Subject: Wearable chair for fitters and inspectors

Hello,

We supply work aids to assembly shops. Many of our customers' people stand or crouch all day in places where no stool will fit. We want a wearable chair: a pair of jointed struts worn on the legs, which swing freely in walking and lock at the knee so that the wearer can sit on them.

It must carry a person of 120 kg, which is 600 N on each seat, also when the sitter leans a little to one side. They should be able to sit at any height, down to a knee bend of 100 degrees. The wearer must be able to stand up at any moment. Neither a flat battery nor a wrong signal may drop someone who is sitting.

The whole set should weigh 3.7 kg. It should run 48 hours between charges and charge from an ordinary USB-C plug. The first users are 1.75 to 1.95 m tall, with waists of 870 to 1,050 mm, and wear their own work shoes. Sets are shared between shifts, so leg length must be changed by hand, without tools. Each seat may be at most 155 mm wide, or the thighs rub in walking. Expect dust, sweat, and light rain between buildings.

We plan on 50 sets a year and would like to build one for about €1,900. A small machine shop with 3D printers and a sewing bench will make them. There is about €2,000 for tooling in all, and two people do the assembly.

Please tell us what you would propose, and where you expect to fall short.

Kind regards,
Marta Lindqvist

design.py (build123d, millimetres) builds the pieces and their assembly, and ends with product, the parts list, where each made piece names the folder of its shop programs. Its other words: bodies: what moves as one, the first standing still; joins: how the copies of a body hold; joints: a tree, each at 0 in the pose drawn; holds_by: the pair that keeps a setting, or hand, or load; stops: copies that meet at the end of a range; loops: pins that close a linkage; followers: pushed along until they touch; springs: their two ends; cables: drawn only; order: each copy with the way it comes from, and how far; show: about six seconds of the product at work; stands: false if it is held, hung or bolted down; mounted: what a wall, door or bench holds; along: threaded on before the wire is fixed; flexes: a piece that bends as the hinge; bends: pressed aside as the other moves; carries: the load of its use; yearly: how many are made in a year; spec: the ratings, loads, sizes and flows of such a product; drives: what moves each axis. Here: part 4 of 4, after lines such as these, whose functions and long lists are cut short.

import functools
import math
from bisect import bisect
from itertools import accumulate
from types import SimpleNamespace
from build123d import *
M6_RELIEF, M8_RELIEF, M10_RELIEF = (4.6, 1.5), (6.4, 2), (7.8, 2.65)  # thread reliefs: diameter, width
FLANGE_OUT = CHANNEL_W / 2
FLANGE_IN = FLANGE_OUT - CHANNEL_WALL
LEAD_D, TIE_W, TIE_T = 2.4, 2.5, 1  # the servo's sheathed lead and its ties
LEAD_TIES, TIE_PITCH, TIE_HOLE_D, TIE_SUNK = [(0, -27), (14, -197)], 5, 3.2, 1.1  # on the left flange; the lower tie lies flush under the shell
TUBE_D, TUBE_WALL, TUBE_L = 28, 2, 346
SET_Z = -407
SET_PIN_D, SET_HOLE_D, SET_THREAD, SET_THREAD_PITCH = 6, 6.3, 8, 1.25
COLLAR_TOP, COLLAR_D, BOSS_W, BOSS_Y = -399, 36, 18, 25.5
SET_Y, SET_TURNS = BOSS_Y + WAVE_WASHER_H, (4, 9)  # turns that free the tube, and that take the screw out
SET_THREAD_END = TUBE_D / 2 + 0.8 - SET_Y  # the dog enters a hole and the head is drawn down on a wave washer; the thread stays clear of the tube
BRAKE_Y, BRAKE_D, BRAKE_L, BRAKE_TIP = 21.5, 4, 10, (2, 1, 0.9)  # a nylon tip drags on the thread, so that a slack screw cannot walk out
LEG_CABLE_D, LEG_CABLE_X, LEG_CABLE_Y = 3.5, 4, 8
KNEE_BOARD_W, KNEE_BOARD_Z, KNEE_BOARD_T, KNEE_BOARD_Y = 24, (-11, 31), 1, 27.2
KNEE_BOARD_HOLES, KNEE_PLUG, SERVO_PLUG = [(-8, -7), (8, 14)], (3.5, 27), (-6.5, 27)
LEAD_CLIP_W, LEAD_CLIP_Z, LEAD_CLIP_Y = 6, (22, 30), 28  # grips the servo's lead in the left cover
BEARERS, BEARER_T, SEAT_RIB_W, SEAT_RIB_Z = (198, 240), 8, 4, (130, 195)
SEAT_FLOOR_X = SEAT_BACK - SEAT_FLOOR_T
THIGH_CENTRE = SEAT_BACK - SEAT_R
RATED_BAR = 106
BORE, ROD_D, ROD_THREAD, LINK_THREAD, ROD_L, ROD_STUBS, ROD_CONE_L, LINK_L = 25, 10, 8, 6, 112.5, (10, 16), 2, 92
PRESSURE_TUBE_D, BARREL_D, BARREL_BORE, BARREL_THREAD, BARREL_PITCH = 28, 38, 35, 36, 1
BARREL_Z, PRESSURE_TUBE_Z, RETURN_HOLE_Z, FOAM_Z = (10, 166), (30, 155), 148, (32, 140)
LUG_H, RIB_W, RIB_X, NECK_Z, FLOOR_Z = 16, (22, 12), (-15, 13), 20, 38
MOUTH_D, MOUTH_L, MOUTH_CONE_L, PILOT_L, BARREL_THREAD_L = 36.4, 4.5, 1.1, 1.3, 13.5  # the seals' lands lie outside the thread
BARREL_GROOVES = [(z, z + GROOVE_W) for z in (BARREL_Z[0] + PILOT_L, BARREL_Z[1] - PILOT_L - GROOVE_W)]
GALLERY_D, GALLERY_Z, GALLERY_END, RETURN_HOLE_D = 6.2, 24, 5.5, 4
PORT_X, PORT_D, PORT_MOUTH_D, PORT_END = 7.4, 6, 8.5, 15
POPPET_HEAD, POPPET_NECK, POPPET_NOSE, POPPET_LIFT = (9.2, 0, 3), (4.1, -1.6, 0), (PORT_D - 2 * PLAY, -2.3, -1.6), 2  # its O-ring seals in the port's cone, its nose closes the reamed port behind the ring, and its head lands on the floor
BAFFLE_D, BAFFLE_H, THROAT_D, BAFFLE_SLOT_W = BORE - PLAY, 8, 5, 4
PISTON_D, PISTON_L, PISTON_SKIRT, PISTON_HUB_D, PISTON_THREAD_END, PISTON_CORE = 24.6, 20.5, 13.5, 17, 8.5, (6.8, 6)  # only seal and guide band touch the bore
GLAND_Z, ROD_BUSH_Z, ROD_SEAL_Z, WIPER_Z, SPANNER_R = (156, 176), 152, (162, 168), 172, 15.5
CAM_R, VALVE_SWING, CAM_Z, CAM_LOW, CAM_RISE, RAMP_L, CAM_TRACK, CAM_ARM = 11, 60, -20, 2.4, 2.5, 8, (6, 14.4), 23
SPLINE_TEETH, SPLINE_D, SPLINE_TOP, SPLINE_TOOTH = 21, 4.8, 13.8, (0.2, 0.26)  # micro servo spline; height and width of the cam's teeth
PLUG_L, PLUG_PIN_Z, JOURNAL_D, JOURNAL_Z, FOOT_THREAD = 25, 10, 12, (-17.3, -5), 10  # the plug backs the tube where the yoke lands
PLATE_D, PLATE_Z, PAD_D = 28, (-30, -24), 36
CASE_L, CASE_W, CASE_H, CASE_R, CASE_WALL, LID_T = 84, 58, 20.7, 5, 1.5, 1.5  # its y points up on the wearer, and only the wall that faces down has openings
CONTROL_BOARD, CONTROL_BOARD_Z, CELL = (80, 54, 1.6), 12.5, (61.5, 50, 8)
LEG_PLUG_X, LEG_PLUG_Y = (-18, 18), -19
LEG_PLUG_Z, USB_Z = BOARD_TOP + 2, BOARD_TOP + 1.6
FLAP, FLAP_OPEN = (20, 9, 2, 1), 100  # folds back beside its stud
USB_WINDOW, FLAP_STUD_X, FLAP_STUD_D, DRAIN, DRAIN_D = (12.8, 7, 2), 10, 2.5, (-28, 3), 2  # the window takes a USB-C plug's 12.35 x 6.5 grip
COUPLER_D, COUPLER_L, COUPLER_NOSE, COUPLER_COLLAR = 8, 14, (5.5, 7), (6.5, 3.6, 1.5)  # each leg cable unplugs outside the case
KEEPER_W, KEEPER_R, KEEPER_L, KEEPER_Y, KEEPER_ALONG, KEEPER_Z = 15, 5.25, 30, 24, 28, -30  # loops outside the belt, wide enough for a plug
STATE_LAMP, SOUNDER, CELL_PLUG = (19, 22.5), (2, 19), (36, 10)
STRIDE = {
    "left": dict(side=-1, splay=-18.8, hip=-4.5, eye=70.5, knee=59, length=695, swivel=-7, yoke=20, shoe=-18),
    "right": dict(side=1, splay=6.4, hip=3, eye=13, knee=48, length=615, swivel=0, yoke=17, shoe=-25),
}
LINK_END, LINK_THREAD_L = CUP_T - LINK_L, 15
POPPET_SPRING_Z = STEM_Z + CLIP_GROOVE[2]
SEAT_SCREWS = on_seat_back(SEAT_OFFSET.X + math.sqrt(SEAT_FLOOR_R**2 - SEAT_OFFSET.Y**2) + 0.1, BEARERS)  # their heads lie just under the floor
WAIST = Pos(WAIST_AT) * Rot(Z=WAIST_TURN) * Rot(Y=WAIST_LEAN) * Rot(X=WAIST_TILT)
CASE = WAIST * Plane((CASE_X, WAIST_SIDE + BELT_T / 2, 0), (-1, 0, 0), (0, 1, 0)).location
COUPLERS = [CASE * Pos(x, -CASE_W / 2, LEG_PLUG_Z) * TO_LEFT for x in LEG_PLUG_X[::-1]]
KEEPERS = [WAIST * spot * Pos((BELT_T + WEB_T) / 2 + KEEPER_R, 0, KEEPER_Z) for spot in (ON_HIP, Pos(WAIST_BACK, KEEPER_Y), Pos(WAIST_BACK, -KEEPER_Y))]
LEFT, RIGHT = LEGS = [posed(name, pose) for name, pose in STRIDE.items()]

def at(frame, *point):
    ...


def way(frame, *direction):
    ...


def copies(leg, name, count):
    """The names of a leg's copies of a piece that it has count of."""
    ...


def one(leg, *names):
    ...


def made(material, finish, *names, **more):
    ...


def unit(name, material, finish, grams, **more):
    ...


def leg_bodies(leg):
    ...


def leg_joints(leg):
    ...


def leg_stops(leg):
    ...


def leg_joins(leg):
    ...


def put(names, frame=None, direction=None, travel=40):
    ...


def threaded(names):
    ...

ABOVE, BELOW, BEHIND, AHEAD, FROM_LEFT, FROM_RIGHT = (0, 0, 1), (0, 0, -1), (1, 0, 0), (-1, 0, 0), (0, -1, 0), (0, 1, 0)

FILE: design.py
def leg_order(leg):
    def fit(name, *how):
        return put(one(leg, name), *how)

    def from_both_sides(name, count, frame):
        names = copies(leg, name, count)
        return put(names[:count // 2], frame, FROM_LEFT), put(names[count // 2:], frame, FROM_RIGHT)

    def group(name, moves, *how):
        return {"group": f"{leg.name} {name}", "steps": moves}, put([f"@{leg.name} {name}"], *how)

    barrel, shank, thigh = leg.barrel, leg.shank, leg.thigh
    seals, sleeves, washers = copies(leg, "Reservoir seal", 2), copies(leg, "Guide sleeve", 2), copies(leg, "Rivet washer", 4)
    piston = [fit("Piston"), fit("Piston seal", barrel, BELOW), *[fit(name, barrel, ABOVE) for name in ("Piston guide band", "Relief ball", "Relief follower", "Relief spring", "Piston rod")], fit("Knee bumper", barrel, ABOVE, 140)]
    drive = [
        fit("Servo bracket"), put(one(leg, "Valve servo", "Valve servo output"), barrel, BELOW), put(copies(leg, "Servo screw", 2), barrel, BELOW),
        fit("Valve cam", barrel, ABOVE), fit("Horn screw", barrel, ABOVE),  # arm to the rear with the servo centred; its two ends are then taught
    ]
    lock = [
        fit("Valve body"), *from_both_sides("Base eye bush", 2, barrel),
        fit("Check ball", barrel, ABOVE), fit("Check spring", barrel, ABOVE), fit("Check retainer", barrel, ABOVE),
        fit("Stem seal", barrel, BELOW), fit("Stem bush", barrel, BELOW), fit("Valve stem", barrel, BELOW, 70),
        *group("poppet", [fit("Valve poppet"), fit("Poppet seal", barrel, BELOW)], barrel, ABOVE), fit("Poppet spring", barrel, BELOW), fit("Stem clip", barrel, BEHIND),
        fit("Baffle", barrel, ABOVE), put(copies(leg, "Baffle screw", 2), barrel, ABOVE),  # centred on the spigot by a sleeve while its screws are tightened
        put(seals[:1], barrel, ABOVE), fit("Pressure tube seal", barrel, ABOVE),  # the reservoir seals go over their threads on a fitting sleeve
        *group("ram", [fit("Pressure tube"), *group("piston", piston, barrel, BELOW, 260)], barrel, ABOVE),
        fit("Reservoir sleeve", barrel, ABOVE, 230), fit("Reservoir tube", barrel, ABOVE, 250),
        *group("rod guide", [fit("Seal retainer"), fit("Rod bush", barrel, BELOW)], barrel, ABOVE, 110),
        *group("gland", [fit("Gland"), fit("Rod seal", barrel, BELOW), fit("Rod wiper", barrel, ABOVE), put(seals[1:], barrel, BELOW)], barrel, ABOVE, 110),
        fit("Stop cup", barrel, ABOVE), *group("link", [fit("Rod link"), *from_both_sides("Rod eye bush", 2, barrel)], barrel, ABOVE),
        *group("valve drive", drive, barrel, BELOW), put(copies(leg, "Bracket screw", 2), barrel, BELOW, 50),
        fit("Fill washer", barrel, ABOVE), fit("Fill screw", barrel, ABOVE),  # after the oil
    ]
    upper = [
        fit("Thigh frame"), *from_both_sides("Knee bush", 2, thigh),
        fit("Thigh tube", thigh, ABOVE, 50), fit("Thigh tube pin", thigh, FROM_RIGHT), fit("Spring button", thigh, ABOVE, 220), fit("Tube cap", thigh, ABOVE),
    ]
    foot = [
        fit("Foot fitting"), put(copies(leg, "Swivel stop pin", 2), shank, BELOW),
        *group("swivel", [fit("Swivel ring"), fit("Swivel bush", shank, BELOW)], shank, BELOW), fit("Foot plate", shank, BELOW), fit("Foot pad", shank, BELOW),
        *from_both_sides("Yoke wave washer", 2, leg.swivel),
        *group("shoe link", [
            fit("Shoe strap"), fit("Shoe strap fastener", leg.shoe, AHEAD), fit("Heel strap", leg.shoe, BEHIND), put(washers[::3], leg.shoe, FROM_LEFT), put(washers[1:3], leg.shoe, FROM_RIGHT),
            fit("Shoe yoke", leg.yoke, BEHIND), *from_both_sides("Shoe rivet", 2, leg.shoe)], leg.yoke, AHEAD),
        *from_both_sides("Yoke screw", 2, leg.swivel),
    ]
    swung_in = {"at": at(thigh, THIGH_CENTRE, 0, 0), "axis": way(thigh, *ABOVE), "angle": 60}
    seat = [
        fit("Seat shell"), {**put(copies(leg, "Seat bearer", 2), thigh, FROM_RIGHT), "turn": swung_in},
        *[put([screw], thigh * place, ABOVE, 20) for screw, place in zip(copies(leg, "Seat screw", 4), SEAT_SCREWS)],
    ]
    strut = [
        fit("Shank frame"),
        *group("socket", [fit("Tube socket"), put(sleeves[:1], shank, ABOVE), put(sleeves[1:], shank, BELOW)], shank, BEHIND, 80), *from_both_sides("Socket screw", 8, shank),
        *group("lower tube", [fit("Lower tube"), fit("Lower tube cap", shank, ABOVE)], shank, BELOW, 220), fit("Tube stop pin", shank, FROM_RIGHT, 60),
        *group("lock", lock, shank, BEHIND, 60), fit("Base pin", shank, FROM_RIGHT, 60), fit("Base pin circlip", shank, FROM_LEFT),
        *group("upper strut", upper, shank, ABOVE, 80), put(copies(leg, "Thrust washer", 2), shank, ABOVE, 60),
        *group("knee pin", [fit("Knee pin"), fit("Magnet holder", shank, FROM_RIGHT), fit("Angle magnet", shank, FROM_RIGHT)], shank, FROM_RIGHT, 60), fit("Knee pin circlip", shank, FROM_LEFT),
        fit("Crank pin", shank, FROM_RIGHT, 60), fit("Crank pin circlip", shank, FROM_LEFT),
        {"put": one(leg, "Upper lead tie", "Lower lead tie"), "in_place": "tied"},
        fit("Shank shell", shank, AHEAD, 90), fit("Lower cover", shank, BELOW, 400), *from_both_sides("Shank cover screw", 8, shank),
        fit("Release knob", leg.valve, BEHIND), fit("Knob screw", leg.valve, BEHIND),
        fit("Setting wave washer", leg.setting, ABOVE), *group("setting screw", [fit("Setting screw"), fit("Tommy bar", leg.setting, FROM_RIGHT)], leg.setting, ABOVE),
        put(one(leg, "Setting brake screw", "Setting brake tip"), shank, BELOW),
        *group("sensor cover", [
            fit("Right knee cover"), put(copies(leg, "Knee board insert", 2), thigh, FROM_LEFT), fit("Knee board", thigh, FROM_LEFT), put(copies(leg, "Knee board screw", 2), thigh, FROM_LEFT)], thigh, FROM_RIGHT),
        {"put": one(leg, "Cable tie"), "in_place": "tied"}, fit("Left knee cover", thigh, FROM_LEFT), *from_both_sides("Knee cover screw", 4, thigh),
        *group("foot", foot, shank, BELOW), fit("Foot pin", shank, FROM_RIGHT),
        *group("carrier", [fit("Seat carrier"), fit("Slide guide", thigh, BEHIND), put(copies(leg, "Guide screw", 2), thigh, BEHIND)], thigh, ABOVE, 250),
        fit("Stop sleeve", thigh, BEHIND), fit("Slide stop screw", thigh, BEHIND),
        *group("seat", seat, thigh, AHEAD, 60), put(copies(leg, "Bearer screw", 2), thigh, AHEAD), fit("Hanger pin", thigh, FROM_RIGHT, 60),
        fit("Seat cushion", thigh, AHEAD), fit("Cushion cover", thigh, AHEAD), threaded(one(leg, "Thigh strap")), fit("Thigh strap fastener", thigh, ABOVE, 60),
    ]
    return [*group("strut", strut, WAIST, (0, leg.side, 0), 200), threaded(one(leg, "Hanger strap"))]


def leg_cables(leg):
    hanger, seat, thigh, shank, barrel = (f"{leg.name} {name}" for name in ("hanger", "seat", "thigh", "shank", "barrel"))
    coupler, bend, upper = COUPLERS[leg.number - 1], 3 * LEG_CABLE_D, -leg.side * 1.9

    def on_waist(*points):
        return [["harness", at(WAIST, *point)] for point in points]

    def kept(keeper, z=0):
        return [["harness", at(keeper, 0, end * KEEPER_W / 2, z), way(keeper, *FROM_LEFT)] for end in (1, -1)]

    round_the_waist = {  # outside the belt and the hangers, away from the wearer
        "left": [*on_waist((-12, 182, -74), (8, 176, -66), (40, 175, -34)), *kept(KEEPERS[0], upper), *on_waist((112, 116, -29), (121, 92, -30), (122, 66, -30)),
                 *kept(KEEPERS[1]), *kept(KEEPERS[2]), *on_waist((121, -60, -33))],
        "right": [*on_waist((28, 185, -73), (44, 183, -61), (55, 177, -40)), *kept(KEEPERS[0], upper), *on_waist((104, 127, -35))],
    }[leg.name]
    # Six half circles in the seat's spine, which pass behind the bearers, pay out 70 mm for the thigh setting.
    meander = [(bend - (-1) ** k * bend * math.cos(a), LEG_CABLE_Y, BEARERS[1] - 2 * bend * (k - 1) - bend * math.sin(a)) for k in range(7) for a in map(math.radians, (-45, 0, 45, 90))][1:-2]
    socket_lead = [["harness", at(coupler, 0, 0, z), way(coupler, *ABOVE)] for z in (-CASE_W / 2 - LEG_PLUG_Y, -CASE_WALL - COUPLER_COLLAR[2])]
    leg_cable = [
        ["harness", at(coupler, 0, 0, 2 * COUPLER_L), way(coupler, *ABOVE)], *round_the_waist,
        *[[hanger, at(leg.hanger, *point)] for point in ((8, 12, -32), (9, 6, -60), (12, 10, -90), (14, 14, -118))],
        *[[seat, at(leg.thigh, *point)] for point in ((31, 10, 305), (25, 8.5, 285), (8, LEG_CABLE_Y, 274), *meander)],
        *[[thigh, at(leg.thigh, LEG_CABLE_X, LEG_CABLE_Y, z), way(leg.thigh, *BELOW)] for z in (106, 95)],
        [thigh, at(leg.thigh, -1, 18, 64)], [thigh, at(leg.thigh, -0.5, 24, 44)], [thigh, at(leg.thigh, KNEE_PLUG[0], KNEE_BOARD_Y - 2, KNEE_PLUG[1] + 2), way(leg.thigh, *BELOW)],
    ]
    # The servo's lead crosses to the left cover, runs from its clip over the knee's axis, where its length hardly changes, to the upper tie, and on inside the channel.
    (upper_x, upper_z), (lower_x, lower_z), inside = *LEAD_TIES, LEAD_D / 2 - FLANGE_IN
    servo_lead = [
        [thigh, at(leg.thigh, SERVO_PLUG[0], KNEE_BOARD_Y - 1.5, SERVO_PLUG[1] + 2), way(leg.thigh, *ABOVE)],
        *[[thigh, at(leg.thigh, *point)] for point in ((-7, 24, 39), (-9, 15, 48), (-10, 0, 51), (-8, -15, 49), (-3, -25.5, 40))],
        *[[thigh, at(leg.thigh, 0, -LEAD_CLIP_Y, z), way(leg.thigh, *BELOW)] for z in LEAD_CLIP_Z[::-1]],
        [shank, at(leg.shank, 2, -26.7, -7)],
        *[[shank, at(leg.shank, upper_x, -FLANGE_OUT - LEAD_D / 2, z), way(leg.shank, *BELOW)] for z in (upper_z + 3, upper_z - 7)],
        *[[shank, at(leg.shank, x, inside + 0.4, z)] for x, z in ((-1, -56), (3, -100), (12, -165))],
        [shank, at(leg.shank, lower_x, inside, lower_z), way(leg.shank, *BELOW)],
        *[[shank, at(leg.shank, *point)] for point in ((16, -18, -270), (21, -17, -310), (21.5, -17, -338))],
        *[[barrel, at(leg.servo, *point)] for point in ((-14, -12, -8), (-12.5, -3.5, -11))], [barrel, at(leg.servo, -6.1, 0, -11), way(leg.servo, *BEHIND)],
    ]
    return [{"d": d, "finish": "black rubber", "through": points} for d, points in ((LEG_CABLE_D, socket_lead), (LEG_CABLE_D, leg_cable), (LEAD_D, servo_lead))]


def stride(seconds, **legs):
    move = {f"{name} {joint}": angle - STRIDE[name][drawn] for name, angles in legs.items() for (joint, drawn), angle in zip((("hip", "eye"), ("knee", "knee"), ("shoe pitch", "yoke")), angles)}
    return {"move": move, "seconds": seconds}


BLACK, SILVER, TAN, DARK = "#17181a anodised", "aluminium", "#b98d68 fabric", "#3c3d3a fabric"
BUSH = "mild steel strip with sintered bronze and PTFE lining"
SERVO = "hobby servo micro 13 g, metal gears, 0.18 N m, with position output and sheathed four-core lead"
BRAKE = "set screw with nylon tip M4 x 10, socket 2"
COUPLER = "keyed snap-in cable connector 8 mm, six poles, 2 A, socket and plug with moulded leads"
BELT_BUCKLE = "side-release buckle 50 mm, dual adjust, acetal, black"


def thread(male, d, pitch, start, end):
    return {"male": male, "d": d, "pitch": pitch, "from": [0, 0, start], "to": [0, 0, end]}


PIECES = {
    **made("aluminium 6061-T6", BLACK, "Thigh frame", "Shank frame", "Tube socket", "Seat carrier", "Valve body", "Reservoir tube", "Gland", "Rod link", "Foot plate"),
    **made("aluminium 6061-T6", SILVER, "Lower tube", "Slide guide", "Magnet holder", "Servo bracket", "Hanger pin", "Stop sleeve", "Seal retainer"),
    **made("aluminium 7075-T6", SILVER, "Thigh tube", "Pressure tube", "Piston", "Baffle", "Foot fitting"),
    **made("aluminium 7075-T6", BLACK, "Stop cup", "Swivel ring", "Shoe yoke", "Seat bearer"),
    **made("stainless steel 420", "stainless steel", "Knee pin", "Crank pin", "Base pin"),
    **made("stainless steel 303", "stainless steel", "Valve stem", "Valve poppet"),
    **made("alloy steel 42CrMo4", "chrome", "Piston rod"),
    **made("free-cutting steel 11SMnPb30", "blackened steel", "Setting screw"),
    **made("spring steel", "steel", "Check spring", "Relief spring", "Poppet spring"),
    **made("brass C360", "brass", "Check retainer", "Stem bush", "Relief follower"),
    **made("acetal (POM)", "white plastic", "Guide sleeve"),
    **made("PET", "white plastic", "Cell shield"),
    **made("acetal (POM)", "black plastic", "Thrust washer", "Valve cam", "Release knob"),
    **made("ASA", "black plastic", "Shank shell", "Lower cover", "Left knee cover", "Right knee cover", "Control case", "Case lid", "Tube cap", "Lower tube cap"),
    **made("ASA", "#3b3d42 plastic", "Seat shell"),
    **made("rubber NBR", "black rubber", "Foot pad", "Knee bumper"),
    **made("foam", "dark grey foam", "Seat cushion", "Reservoir sleeve", "Lid gasket"),  # closed-cell nitrile foam
    **made("PET", "clear", "Lid membrane"),
    # Straps and belt are nylon webbing, the lumbar pad spacer mesh and the cushion cover nylon cloth
    **made("fabric", TAN, "Waist belt", "Lumbar pad", "Back yoke", "Strap tail", "Cable keeper", "Left back strap", "Right back strap", "Left shoulder strap", "Right shoulder strap"),
    **made("fabric", TAN, "Thigh strap", flexible=True),
    **made("fabric", DARK, "Hanger tab", "Hanger strap", "Heel strap", "Cushion cover", "Belt loop"),
    **made("fabric", DARK, "Shoe strap", flexible=True),
    **made("FR4", "green plastic", "Control board", "Knee board"),
    "Belt buckle socket": unit(BELT_BUCKLE, "pom", "black plastic", 14.9),
    "Belt buckle plug": unit(BELT_BUCKLE, "pom", "black plastic", 10.8),
    "Ladder lock": unit("ladder lock strap adjuster 38 mm, acetal", "pom", "black plastic", 7),
    "Thigh strap fastener": unit("hook-and-loop tape 50 x 200", "fabric", TAN, 6.5, flexible=True),
    "Shoe strap fastener": unit("hook-and-loop tape 25 x 120", "fabric", DARK, 2),
    "Cable tie": unit("nylon cable tie 2.5 x 100, drawn round a 3.5 mm cable", "pa66", "natural white nylon", 0.3),
    **{name: unit("nylon cable tie 2.5 x 100", "pa66", "black plastic", 0.2) for name in ("Upper lead tie", "Lower lead tie")},
    "Leg cable socket": unit(COUPLER, "pvc", "black plastic", 1.5),
    "Leg cable plug": unit(COUPLER, "pvc", "black plastic", 1.5),
    "USB flap": unit("captive sealing flap for a USB-C socket, NBR 50 Shore A", "rubber NBR", "black rubber", 0.4),
    "Battery": unit("lithium polymer pouch cell 805060, 3.7 V, 3000 mAh, with protection board, thermistor and plug", "foil pouch, lithium polymer", "silver foil", 50),
    "Valve servo": unit(SERVO, "pa6, glass-filled", "black plastic", 12.7),
    "Valve servo output": unit(SERVO, "brass", "brass", 0.7, threads=[thread(False, 2, 0.4, SPLINE_TOP, SPLINE_TOP - 4)]),
    "Horn screw": unit("servo horn screw M2 x 3, washer head 6.5", "mild steel", "zinc steel", 0.3, threads=[thread(True, 2, 0.4, 0, -3)]),
    "Check ball": unit("precision ball 3.969 mm (5/32 inch), acetal, ground", "pom", "white plastic", 0.05),
    "Relief ball": unit("precision ball 2.381 mm (3/32 inch), PEEK, ground", "peek", "#b8a888 plastic", 0.01),
    "Angle magnet": unit("encoder magnet 6 x 2.5, NdFeB N35H, diametrically magnetised", "neodymium magnet", "nickel", 0.53),
    "Piston seal": unit("hydraulic piston seal 25 x 19 x 4, polyurethane u-cup, 400 bar", "polyurethane rubber 93 shore a", "blue", 0.8),
    "Piston guide band": unit("piston guide ring 25 x 21.9 x 4, carbon-filled PTFE, split", "ptfe", "black plastic", 0.9, flexible=True),
    "Fill washer": unit("flat sealing washer 3.2 x 6 x 1, soft aluminium, for M3", "aluminium", "aluminium", 0.05),
    "Setting brake screw": unit(BRAKE, "steel, 45H", "black steel", 0.61, threads=[thread(True, BRAKE_D, 0.7, BRAKE_TIP[1], BRAKE_L)]),
    "Setting brake tip": unit(BRAKE, "pa66", "white nylon", 0.007),
    "Spring button": unit("tube spring button 8 mm, double, 26 over its studs, for 20 x 2 tube", "spring steel", "zinc steel", 8.4, flexible=True),
    "Knee bush": unit("flanged composite bush 12 x 14 x 7, flange 20", BUSH, "tin-plated steel", 3.35),
    "Base eye bush": unit("flanged composite bush 8 x 10 x 7.5, flange 15", BUSH, "tin-plated steel", 2.3),
    "Rod eye bush": unit("flanged composite bush 8 x 10 x 7.5, flange 15", BUSH, "tin-plated steel", 2.3),
    "Rod bush": unit("wrapped composite bush 10 x 12 x 10", BUSH, "tin-plated steel", 2.6),
    "Swivel bush": unit("wrapped composite bush 12 x 14 x 10", BUSH, "tin-plated steel", 3.1),
    "Rod seal": unit("hydraulic rod seal 10 x 18 x 5, polyurethane u-cup, 400 bar", "polyurethane rubber 93 shore a", "blue", 0.84),
    "Rod wiper": unit("rod wiper 10 x 16 x 4, press-in", "rubber NBR", "black rubber", 1),
    "Knee pin circlip": unit("shaft circlip DIN 471 12 x 1, groove 11.5 x 1.1", "spring steel", "blackened steel", 0.5, flexible=True),
    "Crank pin circlip": unit("shaft circlip DIN 471 8 x 0.8, groove 7.6 x 0.9", "spring steel", "blackened steel", 0.2, flexible=True),
    "Base pin circlip": unit("shaft circlip DIN 471 8 x 0.8, groove 7.6 x 0.9", "spring steel", "blackened steel", 0.2, flexible=True),
    "Thigh tube pin": unit("slotted spring pin ISO 8752 4 x 30, heavy duty, 11.24 kN", "spring steel", "blackened steel", 1.8),
    "Tube stop pin": unit("slotted spring pin ISO 8752 4 x 45, heavy duty, 11.24 kN", "spring steel", "blackened steel", 2.7),
    "Foot pin": unit("slotted spring pin ISO 8752 4 x 28, heavy duty, 11.24 kN", "spring steel", "zinc steel", 1.7),
    "Rivet washer": unit("large or penny washer ISO7093 M3, 9 x 0.8, zinc steel", "mild steel", "zinc steel", 0.35),
    "Yoke wave washer": unit("wave spring washer 5.3 x 10 x 0.15, working height 0.5, 25 N", "spring steel", "blackened steel", 0.07, flexible=True),
    "Yoke screw": unit("shoulder screw 5 x 6, M4, 12.9", "alloy steel 12.9", "blackened steel", 3.4, threads=[thread(True, 4, 0.7, -2, -8)]),
    **{name: {"bought": size, "finish": "blackened steel"} for name, size in {"Knee cover screw": "ISO7380 M3x8", "Tommy bar": "ISO2338 4x24", "Shoe rivet": "RIVET 3x9", "Knob screw": "ISO4762 M2x10", "Setting wave washer": "DIN137 M8"}.items()},

    # O-rings are 90 Shore A, that of the stem 70. Every metal thread but those of the setting and fill screws is locked with medium-strength compound.
    **{name: {"bought": size, "material": "rubber NBR"} for name, size in {
        "Stem seal": "ORING 3x1", "Poppet seal": "ORING 4x1.5", "Pressure tube seal": "ORING 22.5x1.5", "Reservoir seal": "ORING 34x1.5"}.items()},
    **{name: {"bought": size} for name, size in {
        "Lid screw": "TAPPING 2.9x19", "Knee board screw": "ISO4762 M2x4", "Knee board insert": "INSERT M2x3", "Seat screw": "ISO10642 M4x12", "Guide screw": "ISO7380 M3x8", "Socket screw": "ISO7380 M4x8",
        "Shank cover screw": "ISO7380 M2.5x5", "Servo screw": "ISO4762 M2x8", "Bracket screw": "ISO4762 M2x25", "Bearer screw": "ISO4762 M4x25", "Fill screw": "ISO7380 M3x6", "Case screw": "ISO7380 M3x8", "Case insert": "INSERT M3x4",
        "Slide stop screw": "ISO7380 M4x30", "Swivel stop pin": "ISO2338 4x8", "Tube stop pin": "ISO2338 4x45", "Baffle screw": "ISO4762 M2x10", "Stem clip": "DIN6799 2.3"}.items()},
}
THREADS = {
    "Valve body": [thread(True, BARREL_THREAD, BARREL_PITCH, BARREL_GROOVES[0][1], NECK_Z)],
    "Gland": [thread(True, BARREL_THREAD, BARREL_PITCH, GLAND_Z[0], BARREL_GROOVES[1][0])],
    "Reservoir tube": [thread(False, BARREL_THREAD, BARREL_PITCH, end + inward * MOUTH_L, end + inward * BARREL_THREAD_L) for end, inward in zip(BARREL_Z, (1, -1))],
    "Piston": [thread(False, ROD_THREAD, 1.25, PISTON_THREAD_END, PISTON_L)],
    "Piston rod": [thread(True, ROD_THREAD, 1.25, -ROD_STUBS[0], -M8_RELIEF[1]), thread(True, LINK_THREAD, 1, ROD_L + M6_RELIEF[1], ROD_L + ROD_STUBS[1])],
    "Rod link": [thread(False, LINK_THREAD, 1, LINK_END, LINK_END + LINK_THREAD_L)],
    "Foot fitting": [thread(True, FOOT_THREAD, 1.5, PLATE_Z[0], JOURNAL_Z[0] - M10_RELIEF[1])],
    "Foot plate": [thread(False, FOOT_THREAD, 1.5, PLATE_Z[0], JOURNAL_Z[0])],
    "Setting screw": [thread(True, SET_THREAD, SET_THREAD_PITCH, SET_THREAD_END, -M8_RELIEF[1])],
    "Tube socket": [{"male": False, "d": SET_THREAD, "pitch": SET_THREAD_PITCH, "from": [0, BOSS_Y, SET_Z], "to": [0, TUBE_D / 2, SET_Z]}],
}

product = {
    "name": "Wearable chair exoskeleton",
    "yearly": 50,
    "pieces": {name: {**piece, "threads": THREADS[name]} if name in THREADS else piece for name, piece in PIECES.items()},
    "bodies": {"harness": ["Waist belt-1"], **leg_bodies(LEFT), **leg_bodies(RIGHT), "flap": ["USB flap-1"]},
    "joins": [
        ["Lumbar pad-1", "Waist belt-1", "sew"],
        *[["Waist belt-1", f"Belt buckle {half}-1", "sew"] for half in ("socket", "plug")],  # reeved through the two slots of each half, which grip it at the girth that is set
        ["Battery-1", "Control case-1", "glue"], ["Cell shield-1", "Battery-1", "glue"],  # double-sided tape with a pull tab
        ["Lid gasket-1", "Case lid-1", "glue"], ["Lid membrane-1", "Case lid-1", "glue"], ["USB flap-1", "Control case-1", "press"],
        *[[f"Case insert-{k}", "Control case-1", "press"] for k in (1, 2)],  # melted in
        *[[f"Cable keeper-{k}", "Waist belt-1", "sew"] for k in (1, 2, 3)],
        *leg_joins(LEFT), *leg_joins(RIGHT),
    ],
    "joints": [
        *leg_joints(LEFT), *leg_joints(RIGHT),
        {"name": "charging flap", "type": "hinge", "on": "harness", "moves": "flap", "at": at(CASE, FLAP_STUD_X - FLAP_STUD_D, -CASE_W / 2 - FLAP[3], USB_Z), "axis": way(CASE, *ABOVE),
         "range": [0, FLAP_OPEN], "flexes": "USB flap-1", "holds_by": ["USB flap-1", "Control case-1"]},
    ],
    "stops": leg_stops(LEFT) + leg_stops(RIGHT),
    "loops": [{"between": [f"{leg.name} rod", f"{leg.name} thigh"], "at": at(leg.link), "axis": way(leg.link, 0, 1, 0)} for leg in LEGS],
    "followers": [{"joint": f"{leg.name} poppet", "between": one(leg, "Valve stem", "Valve cam"), "toward": -1} for leg in LEGS],
    "springs": [{"copy": f"Poppet spring-{leg.number}", "from": [f"{leg.name} barrel", at(leg.port, 0, 0, -LUG_H / 2)], "to": [f"{leg.name} poppet", at(leg.port, 0, 0, POPPET_SPRING_Z)]} for leg in LEGS],
    "bends": [one(leg, *pair) for leg in LEGS for pair in (("Spring button", "Seat carrier"), ("Shoe strap", "Shoe yoke"))] + [one(LEFT, "Thigh strap") + one(RIGHT, "Seat shell")],
    "drives": [{"joint": f"{leg.name} valve", "by": one(leg, "Valve servo", "Valve servo output"), "rated": 0.06, "peak": 0.18, "speed": 600} for leg in LEGS],
    # Cell rail: 3.7 V, fused at 2 A, from the protected cell by its three-core lead; charged at 0.25 A from the USB socket.
    # Logic rail: 3.3 V, 0.6 A, from the control board's regulator; feeds processor and sounder, and by a resettable fuse and the leg cable each knee board.
    # Servo rail: 5 V, 1 A, from the step-up converter, by a load switch and a resettable fuse for each leg; a servo draws 0.8 A, and they work in turn.
    # Reserve: 0.47 F, kept at 5 V, backs both rails with 1.7 J; a closing stroke takes 0.4 J. No valve is opened until it is charged.
    # Each leg cable has six cores: ground, 3.3 V, clock and data for the knee board's sensors, 5 V and pulse for the servo.
    # Each servo's lead, 0.6 m long, plugs into its knee board; its fourth core reports the cam's angle, and the sounder warns of a valve that has not followed.
    # The power button only asks: the processor holds the rails on until it has shut both valves. If cell or fuse fails, it shuts them
    # from the reserve and sounds the alarm. The wearer is then held, can always stand up, and frees each knee by its release knob.
    "cables": [
        *leg_cables(LEFT), *leg_cables(RIGHT),
        *[{"d": 1.2, "finish": f"{colour} plastic", "through": [
            ["harness", at(CASE, CELL[0] / 2, CELL_PLUG[1] + y, 3), way(CASE, *BEHIND)], ["harness", at(CASE, CELL_PLUG[0], CELL_PLUG[1] + y, CONTROL_BOARD_Z), way(CASE, *ABOVE)]]}
          for colour, y in (("red", -2), ("white", 0), ("black", 2))],
    ],
    "order": [
        put(["Belt buckle socket-1", "Belt buckle plug-1"]), threaded(["Waist belt-1"]), put(["Lumbar pad-1"], WAIST, AHEAD),
        put(["Left back strap-1", "Right back strap-1"], WAIST, BEHIND), put(["Back yoke-1"], WAIST, BEHIND), put(["Strap tail-1", "Strap tail-2"], WAIST, BEHIND),
        put(["Ladder lock-1", "Ladder lock-2"], WAIST, BEHIND), threaded(["Hanger tab-1", "Hanger tab-2"]),
        *[step for k in (1, 2) for step in (
            {"group": f"loop {k}", "steps": [put([f"Belt loop-{k}"]), put([f"Ladder lock-{k + 2}"], WAIST, ABOVE)]}, {"put": [f"@loop {k}"], "along": "Waist belt-1"})],
        threaded(["Left shoulder strap-1", "Right shoulder strap-1"]),
        *[put([f"Cable keeper-{k}"], keeper, BEHIND) for k, keeper in enumerate(KEEPERS, 1)],
        {"group": "case", "steps": [put(["Control case-1"]), put(["Case insert-1", "Case insert-2"], CASE, BELOW)]}, put(["@case"], CASE, ABOVE),
        put(["Rivet washer-9", "Rivet washer-10"], CASE, BELOW), put(["Case screw-1", "Case screw-2"], CASE, BELOW),
        put(["Battery-1"], CASE, ABOVE), put(["Cell shield-1"], CASE, ABOVE),
        put(["Control board-1"], CASE, ABOVE), *[put(one(leg, "Leg cable socket", "Leg cable plug"), CASE, ABOVE) for leg in LEGS],
        {"group": "lid", "steps": [put(["Case lid-1"]), put(["Lid gasket-1", "Lid membrane-1"], CASE, BELOW)]}, put(["@lid"], CASE, ABOVE),
        put([f"Lid screw-{k}" for k in (1, 2, 3, 4)], CASE, ABOVE), put(["USB flap-1"], CASE, FROM_LEFT, 10),
        *leg_order(LEFT), *leg_order(RIGHT),
    ],
    "show": [
        stride(0.9, left=(20, 48, 25), right=(45, 45, 10)),
        stride(0.9, left=(65, 52, 15), right=(13, 48, 17)),
        {"move": {"right setting": 360 * SET_TURNS[0]}, "seconds": 0.4},
        {"move": {"right shank length": 80}, "seconds": 0.5},
        {"move": {"right setting": 0}, "seconds": 0.4},
        stride(0.8, right=(55, 100, 30)),
        stride(1.2, left=(70.5, 68, 22), right=(56, 62, 22)),
        *[{"move": {f"{leg.name} valve": VALVE_SWING}, "seconds": 0.3} for leg in LEGS],
        {"light": True, "seconds": 0.6},
    ],
    "carries": [{"on": [f"Seat shell-{leg.number}"], "newtons": 600} for leg in LEGS],
    "spec": {
        "grams": 3700, "volts": 3.7, "watts": 0.21, "run_hours": 48,
        "loads": [{"on": "Seat shell-1", "newtons": 600, "way": way(LEFT.thigh, *BEHIND), "at": at(LEFT.thigh, SEAT_FLOOR_X - 2, 20, sum(BEARERS) / 2)}],  # a sitter who leans aside
        "flows": [{"of": "hydraulic oil", "bar": RATED_BAR, "in": at(LEFT.barrel, 0, 0, FLOOR_Z + BAFFLE_H + 5), "out": at(LEFT.barrel, -PRESSURE_TUBE_D / 2 - 1.5, 0, GALLERY_Z),
                   "open": {"left valve": 0}, "shut": {"left valve": VALVE_SWING, "left poppet": -POPPET_LIFT}, "bore": PORT_D - 1}],
    },
    "stands": False,
    "mounted": ["Waist belt-1"],
}
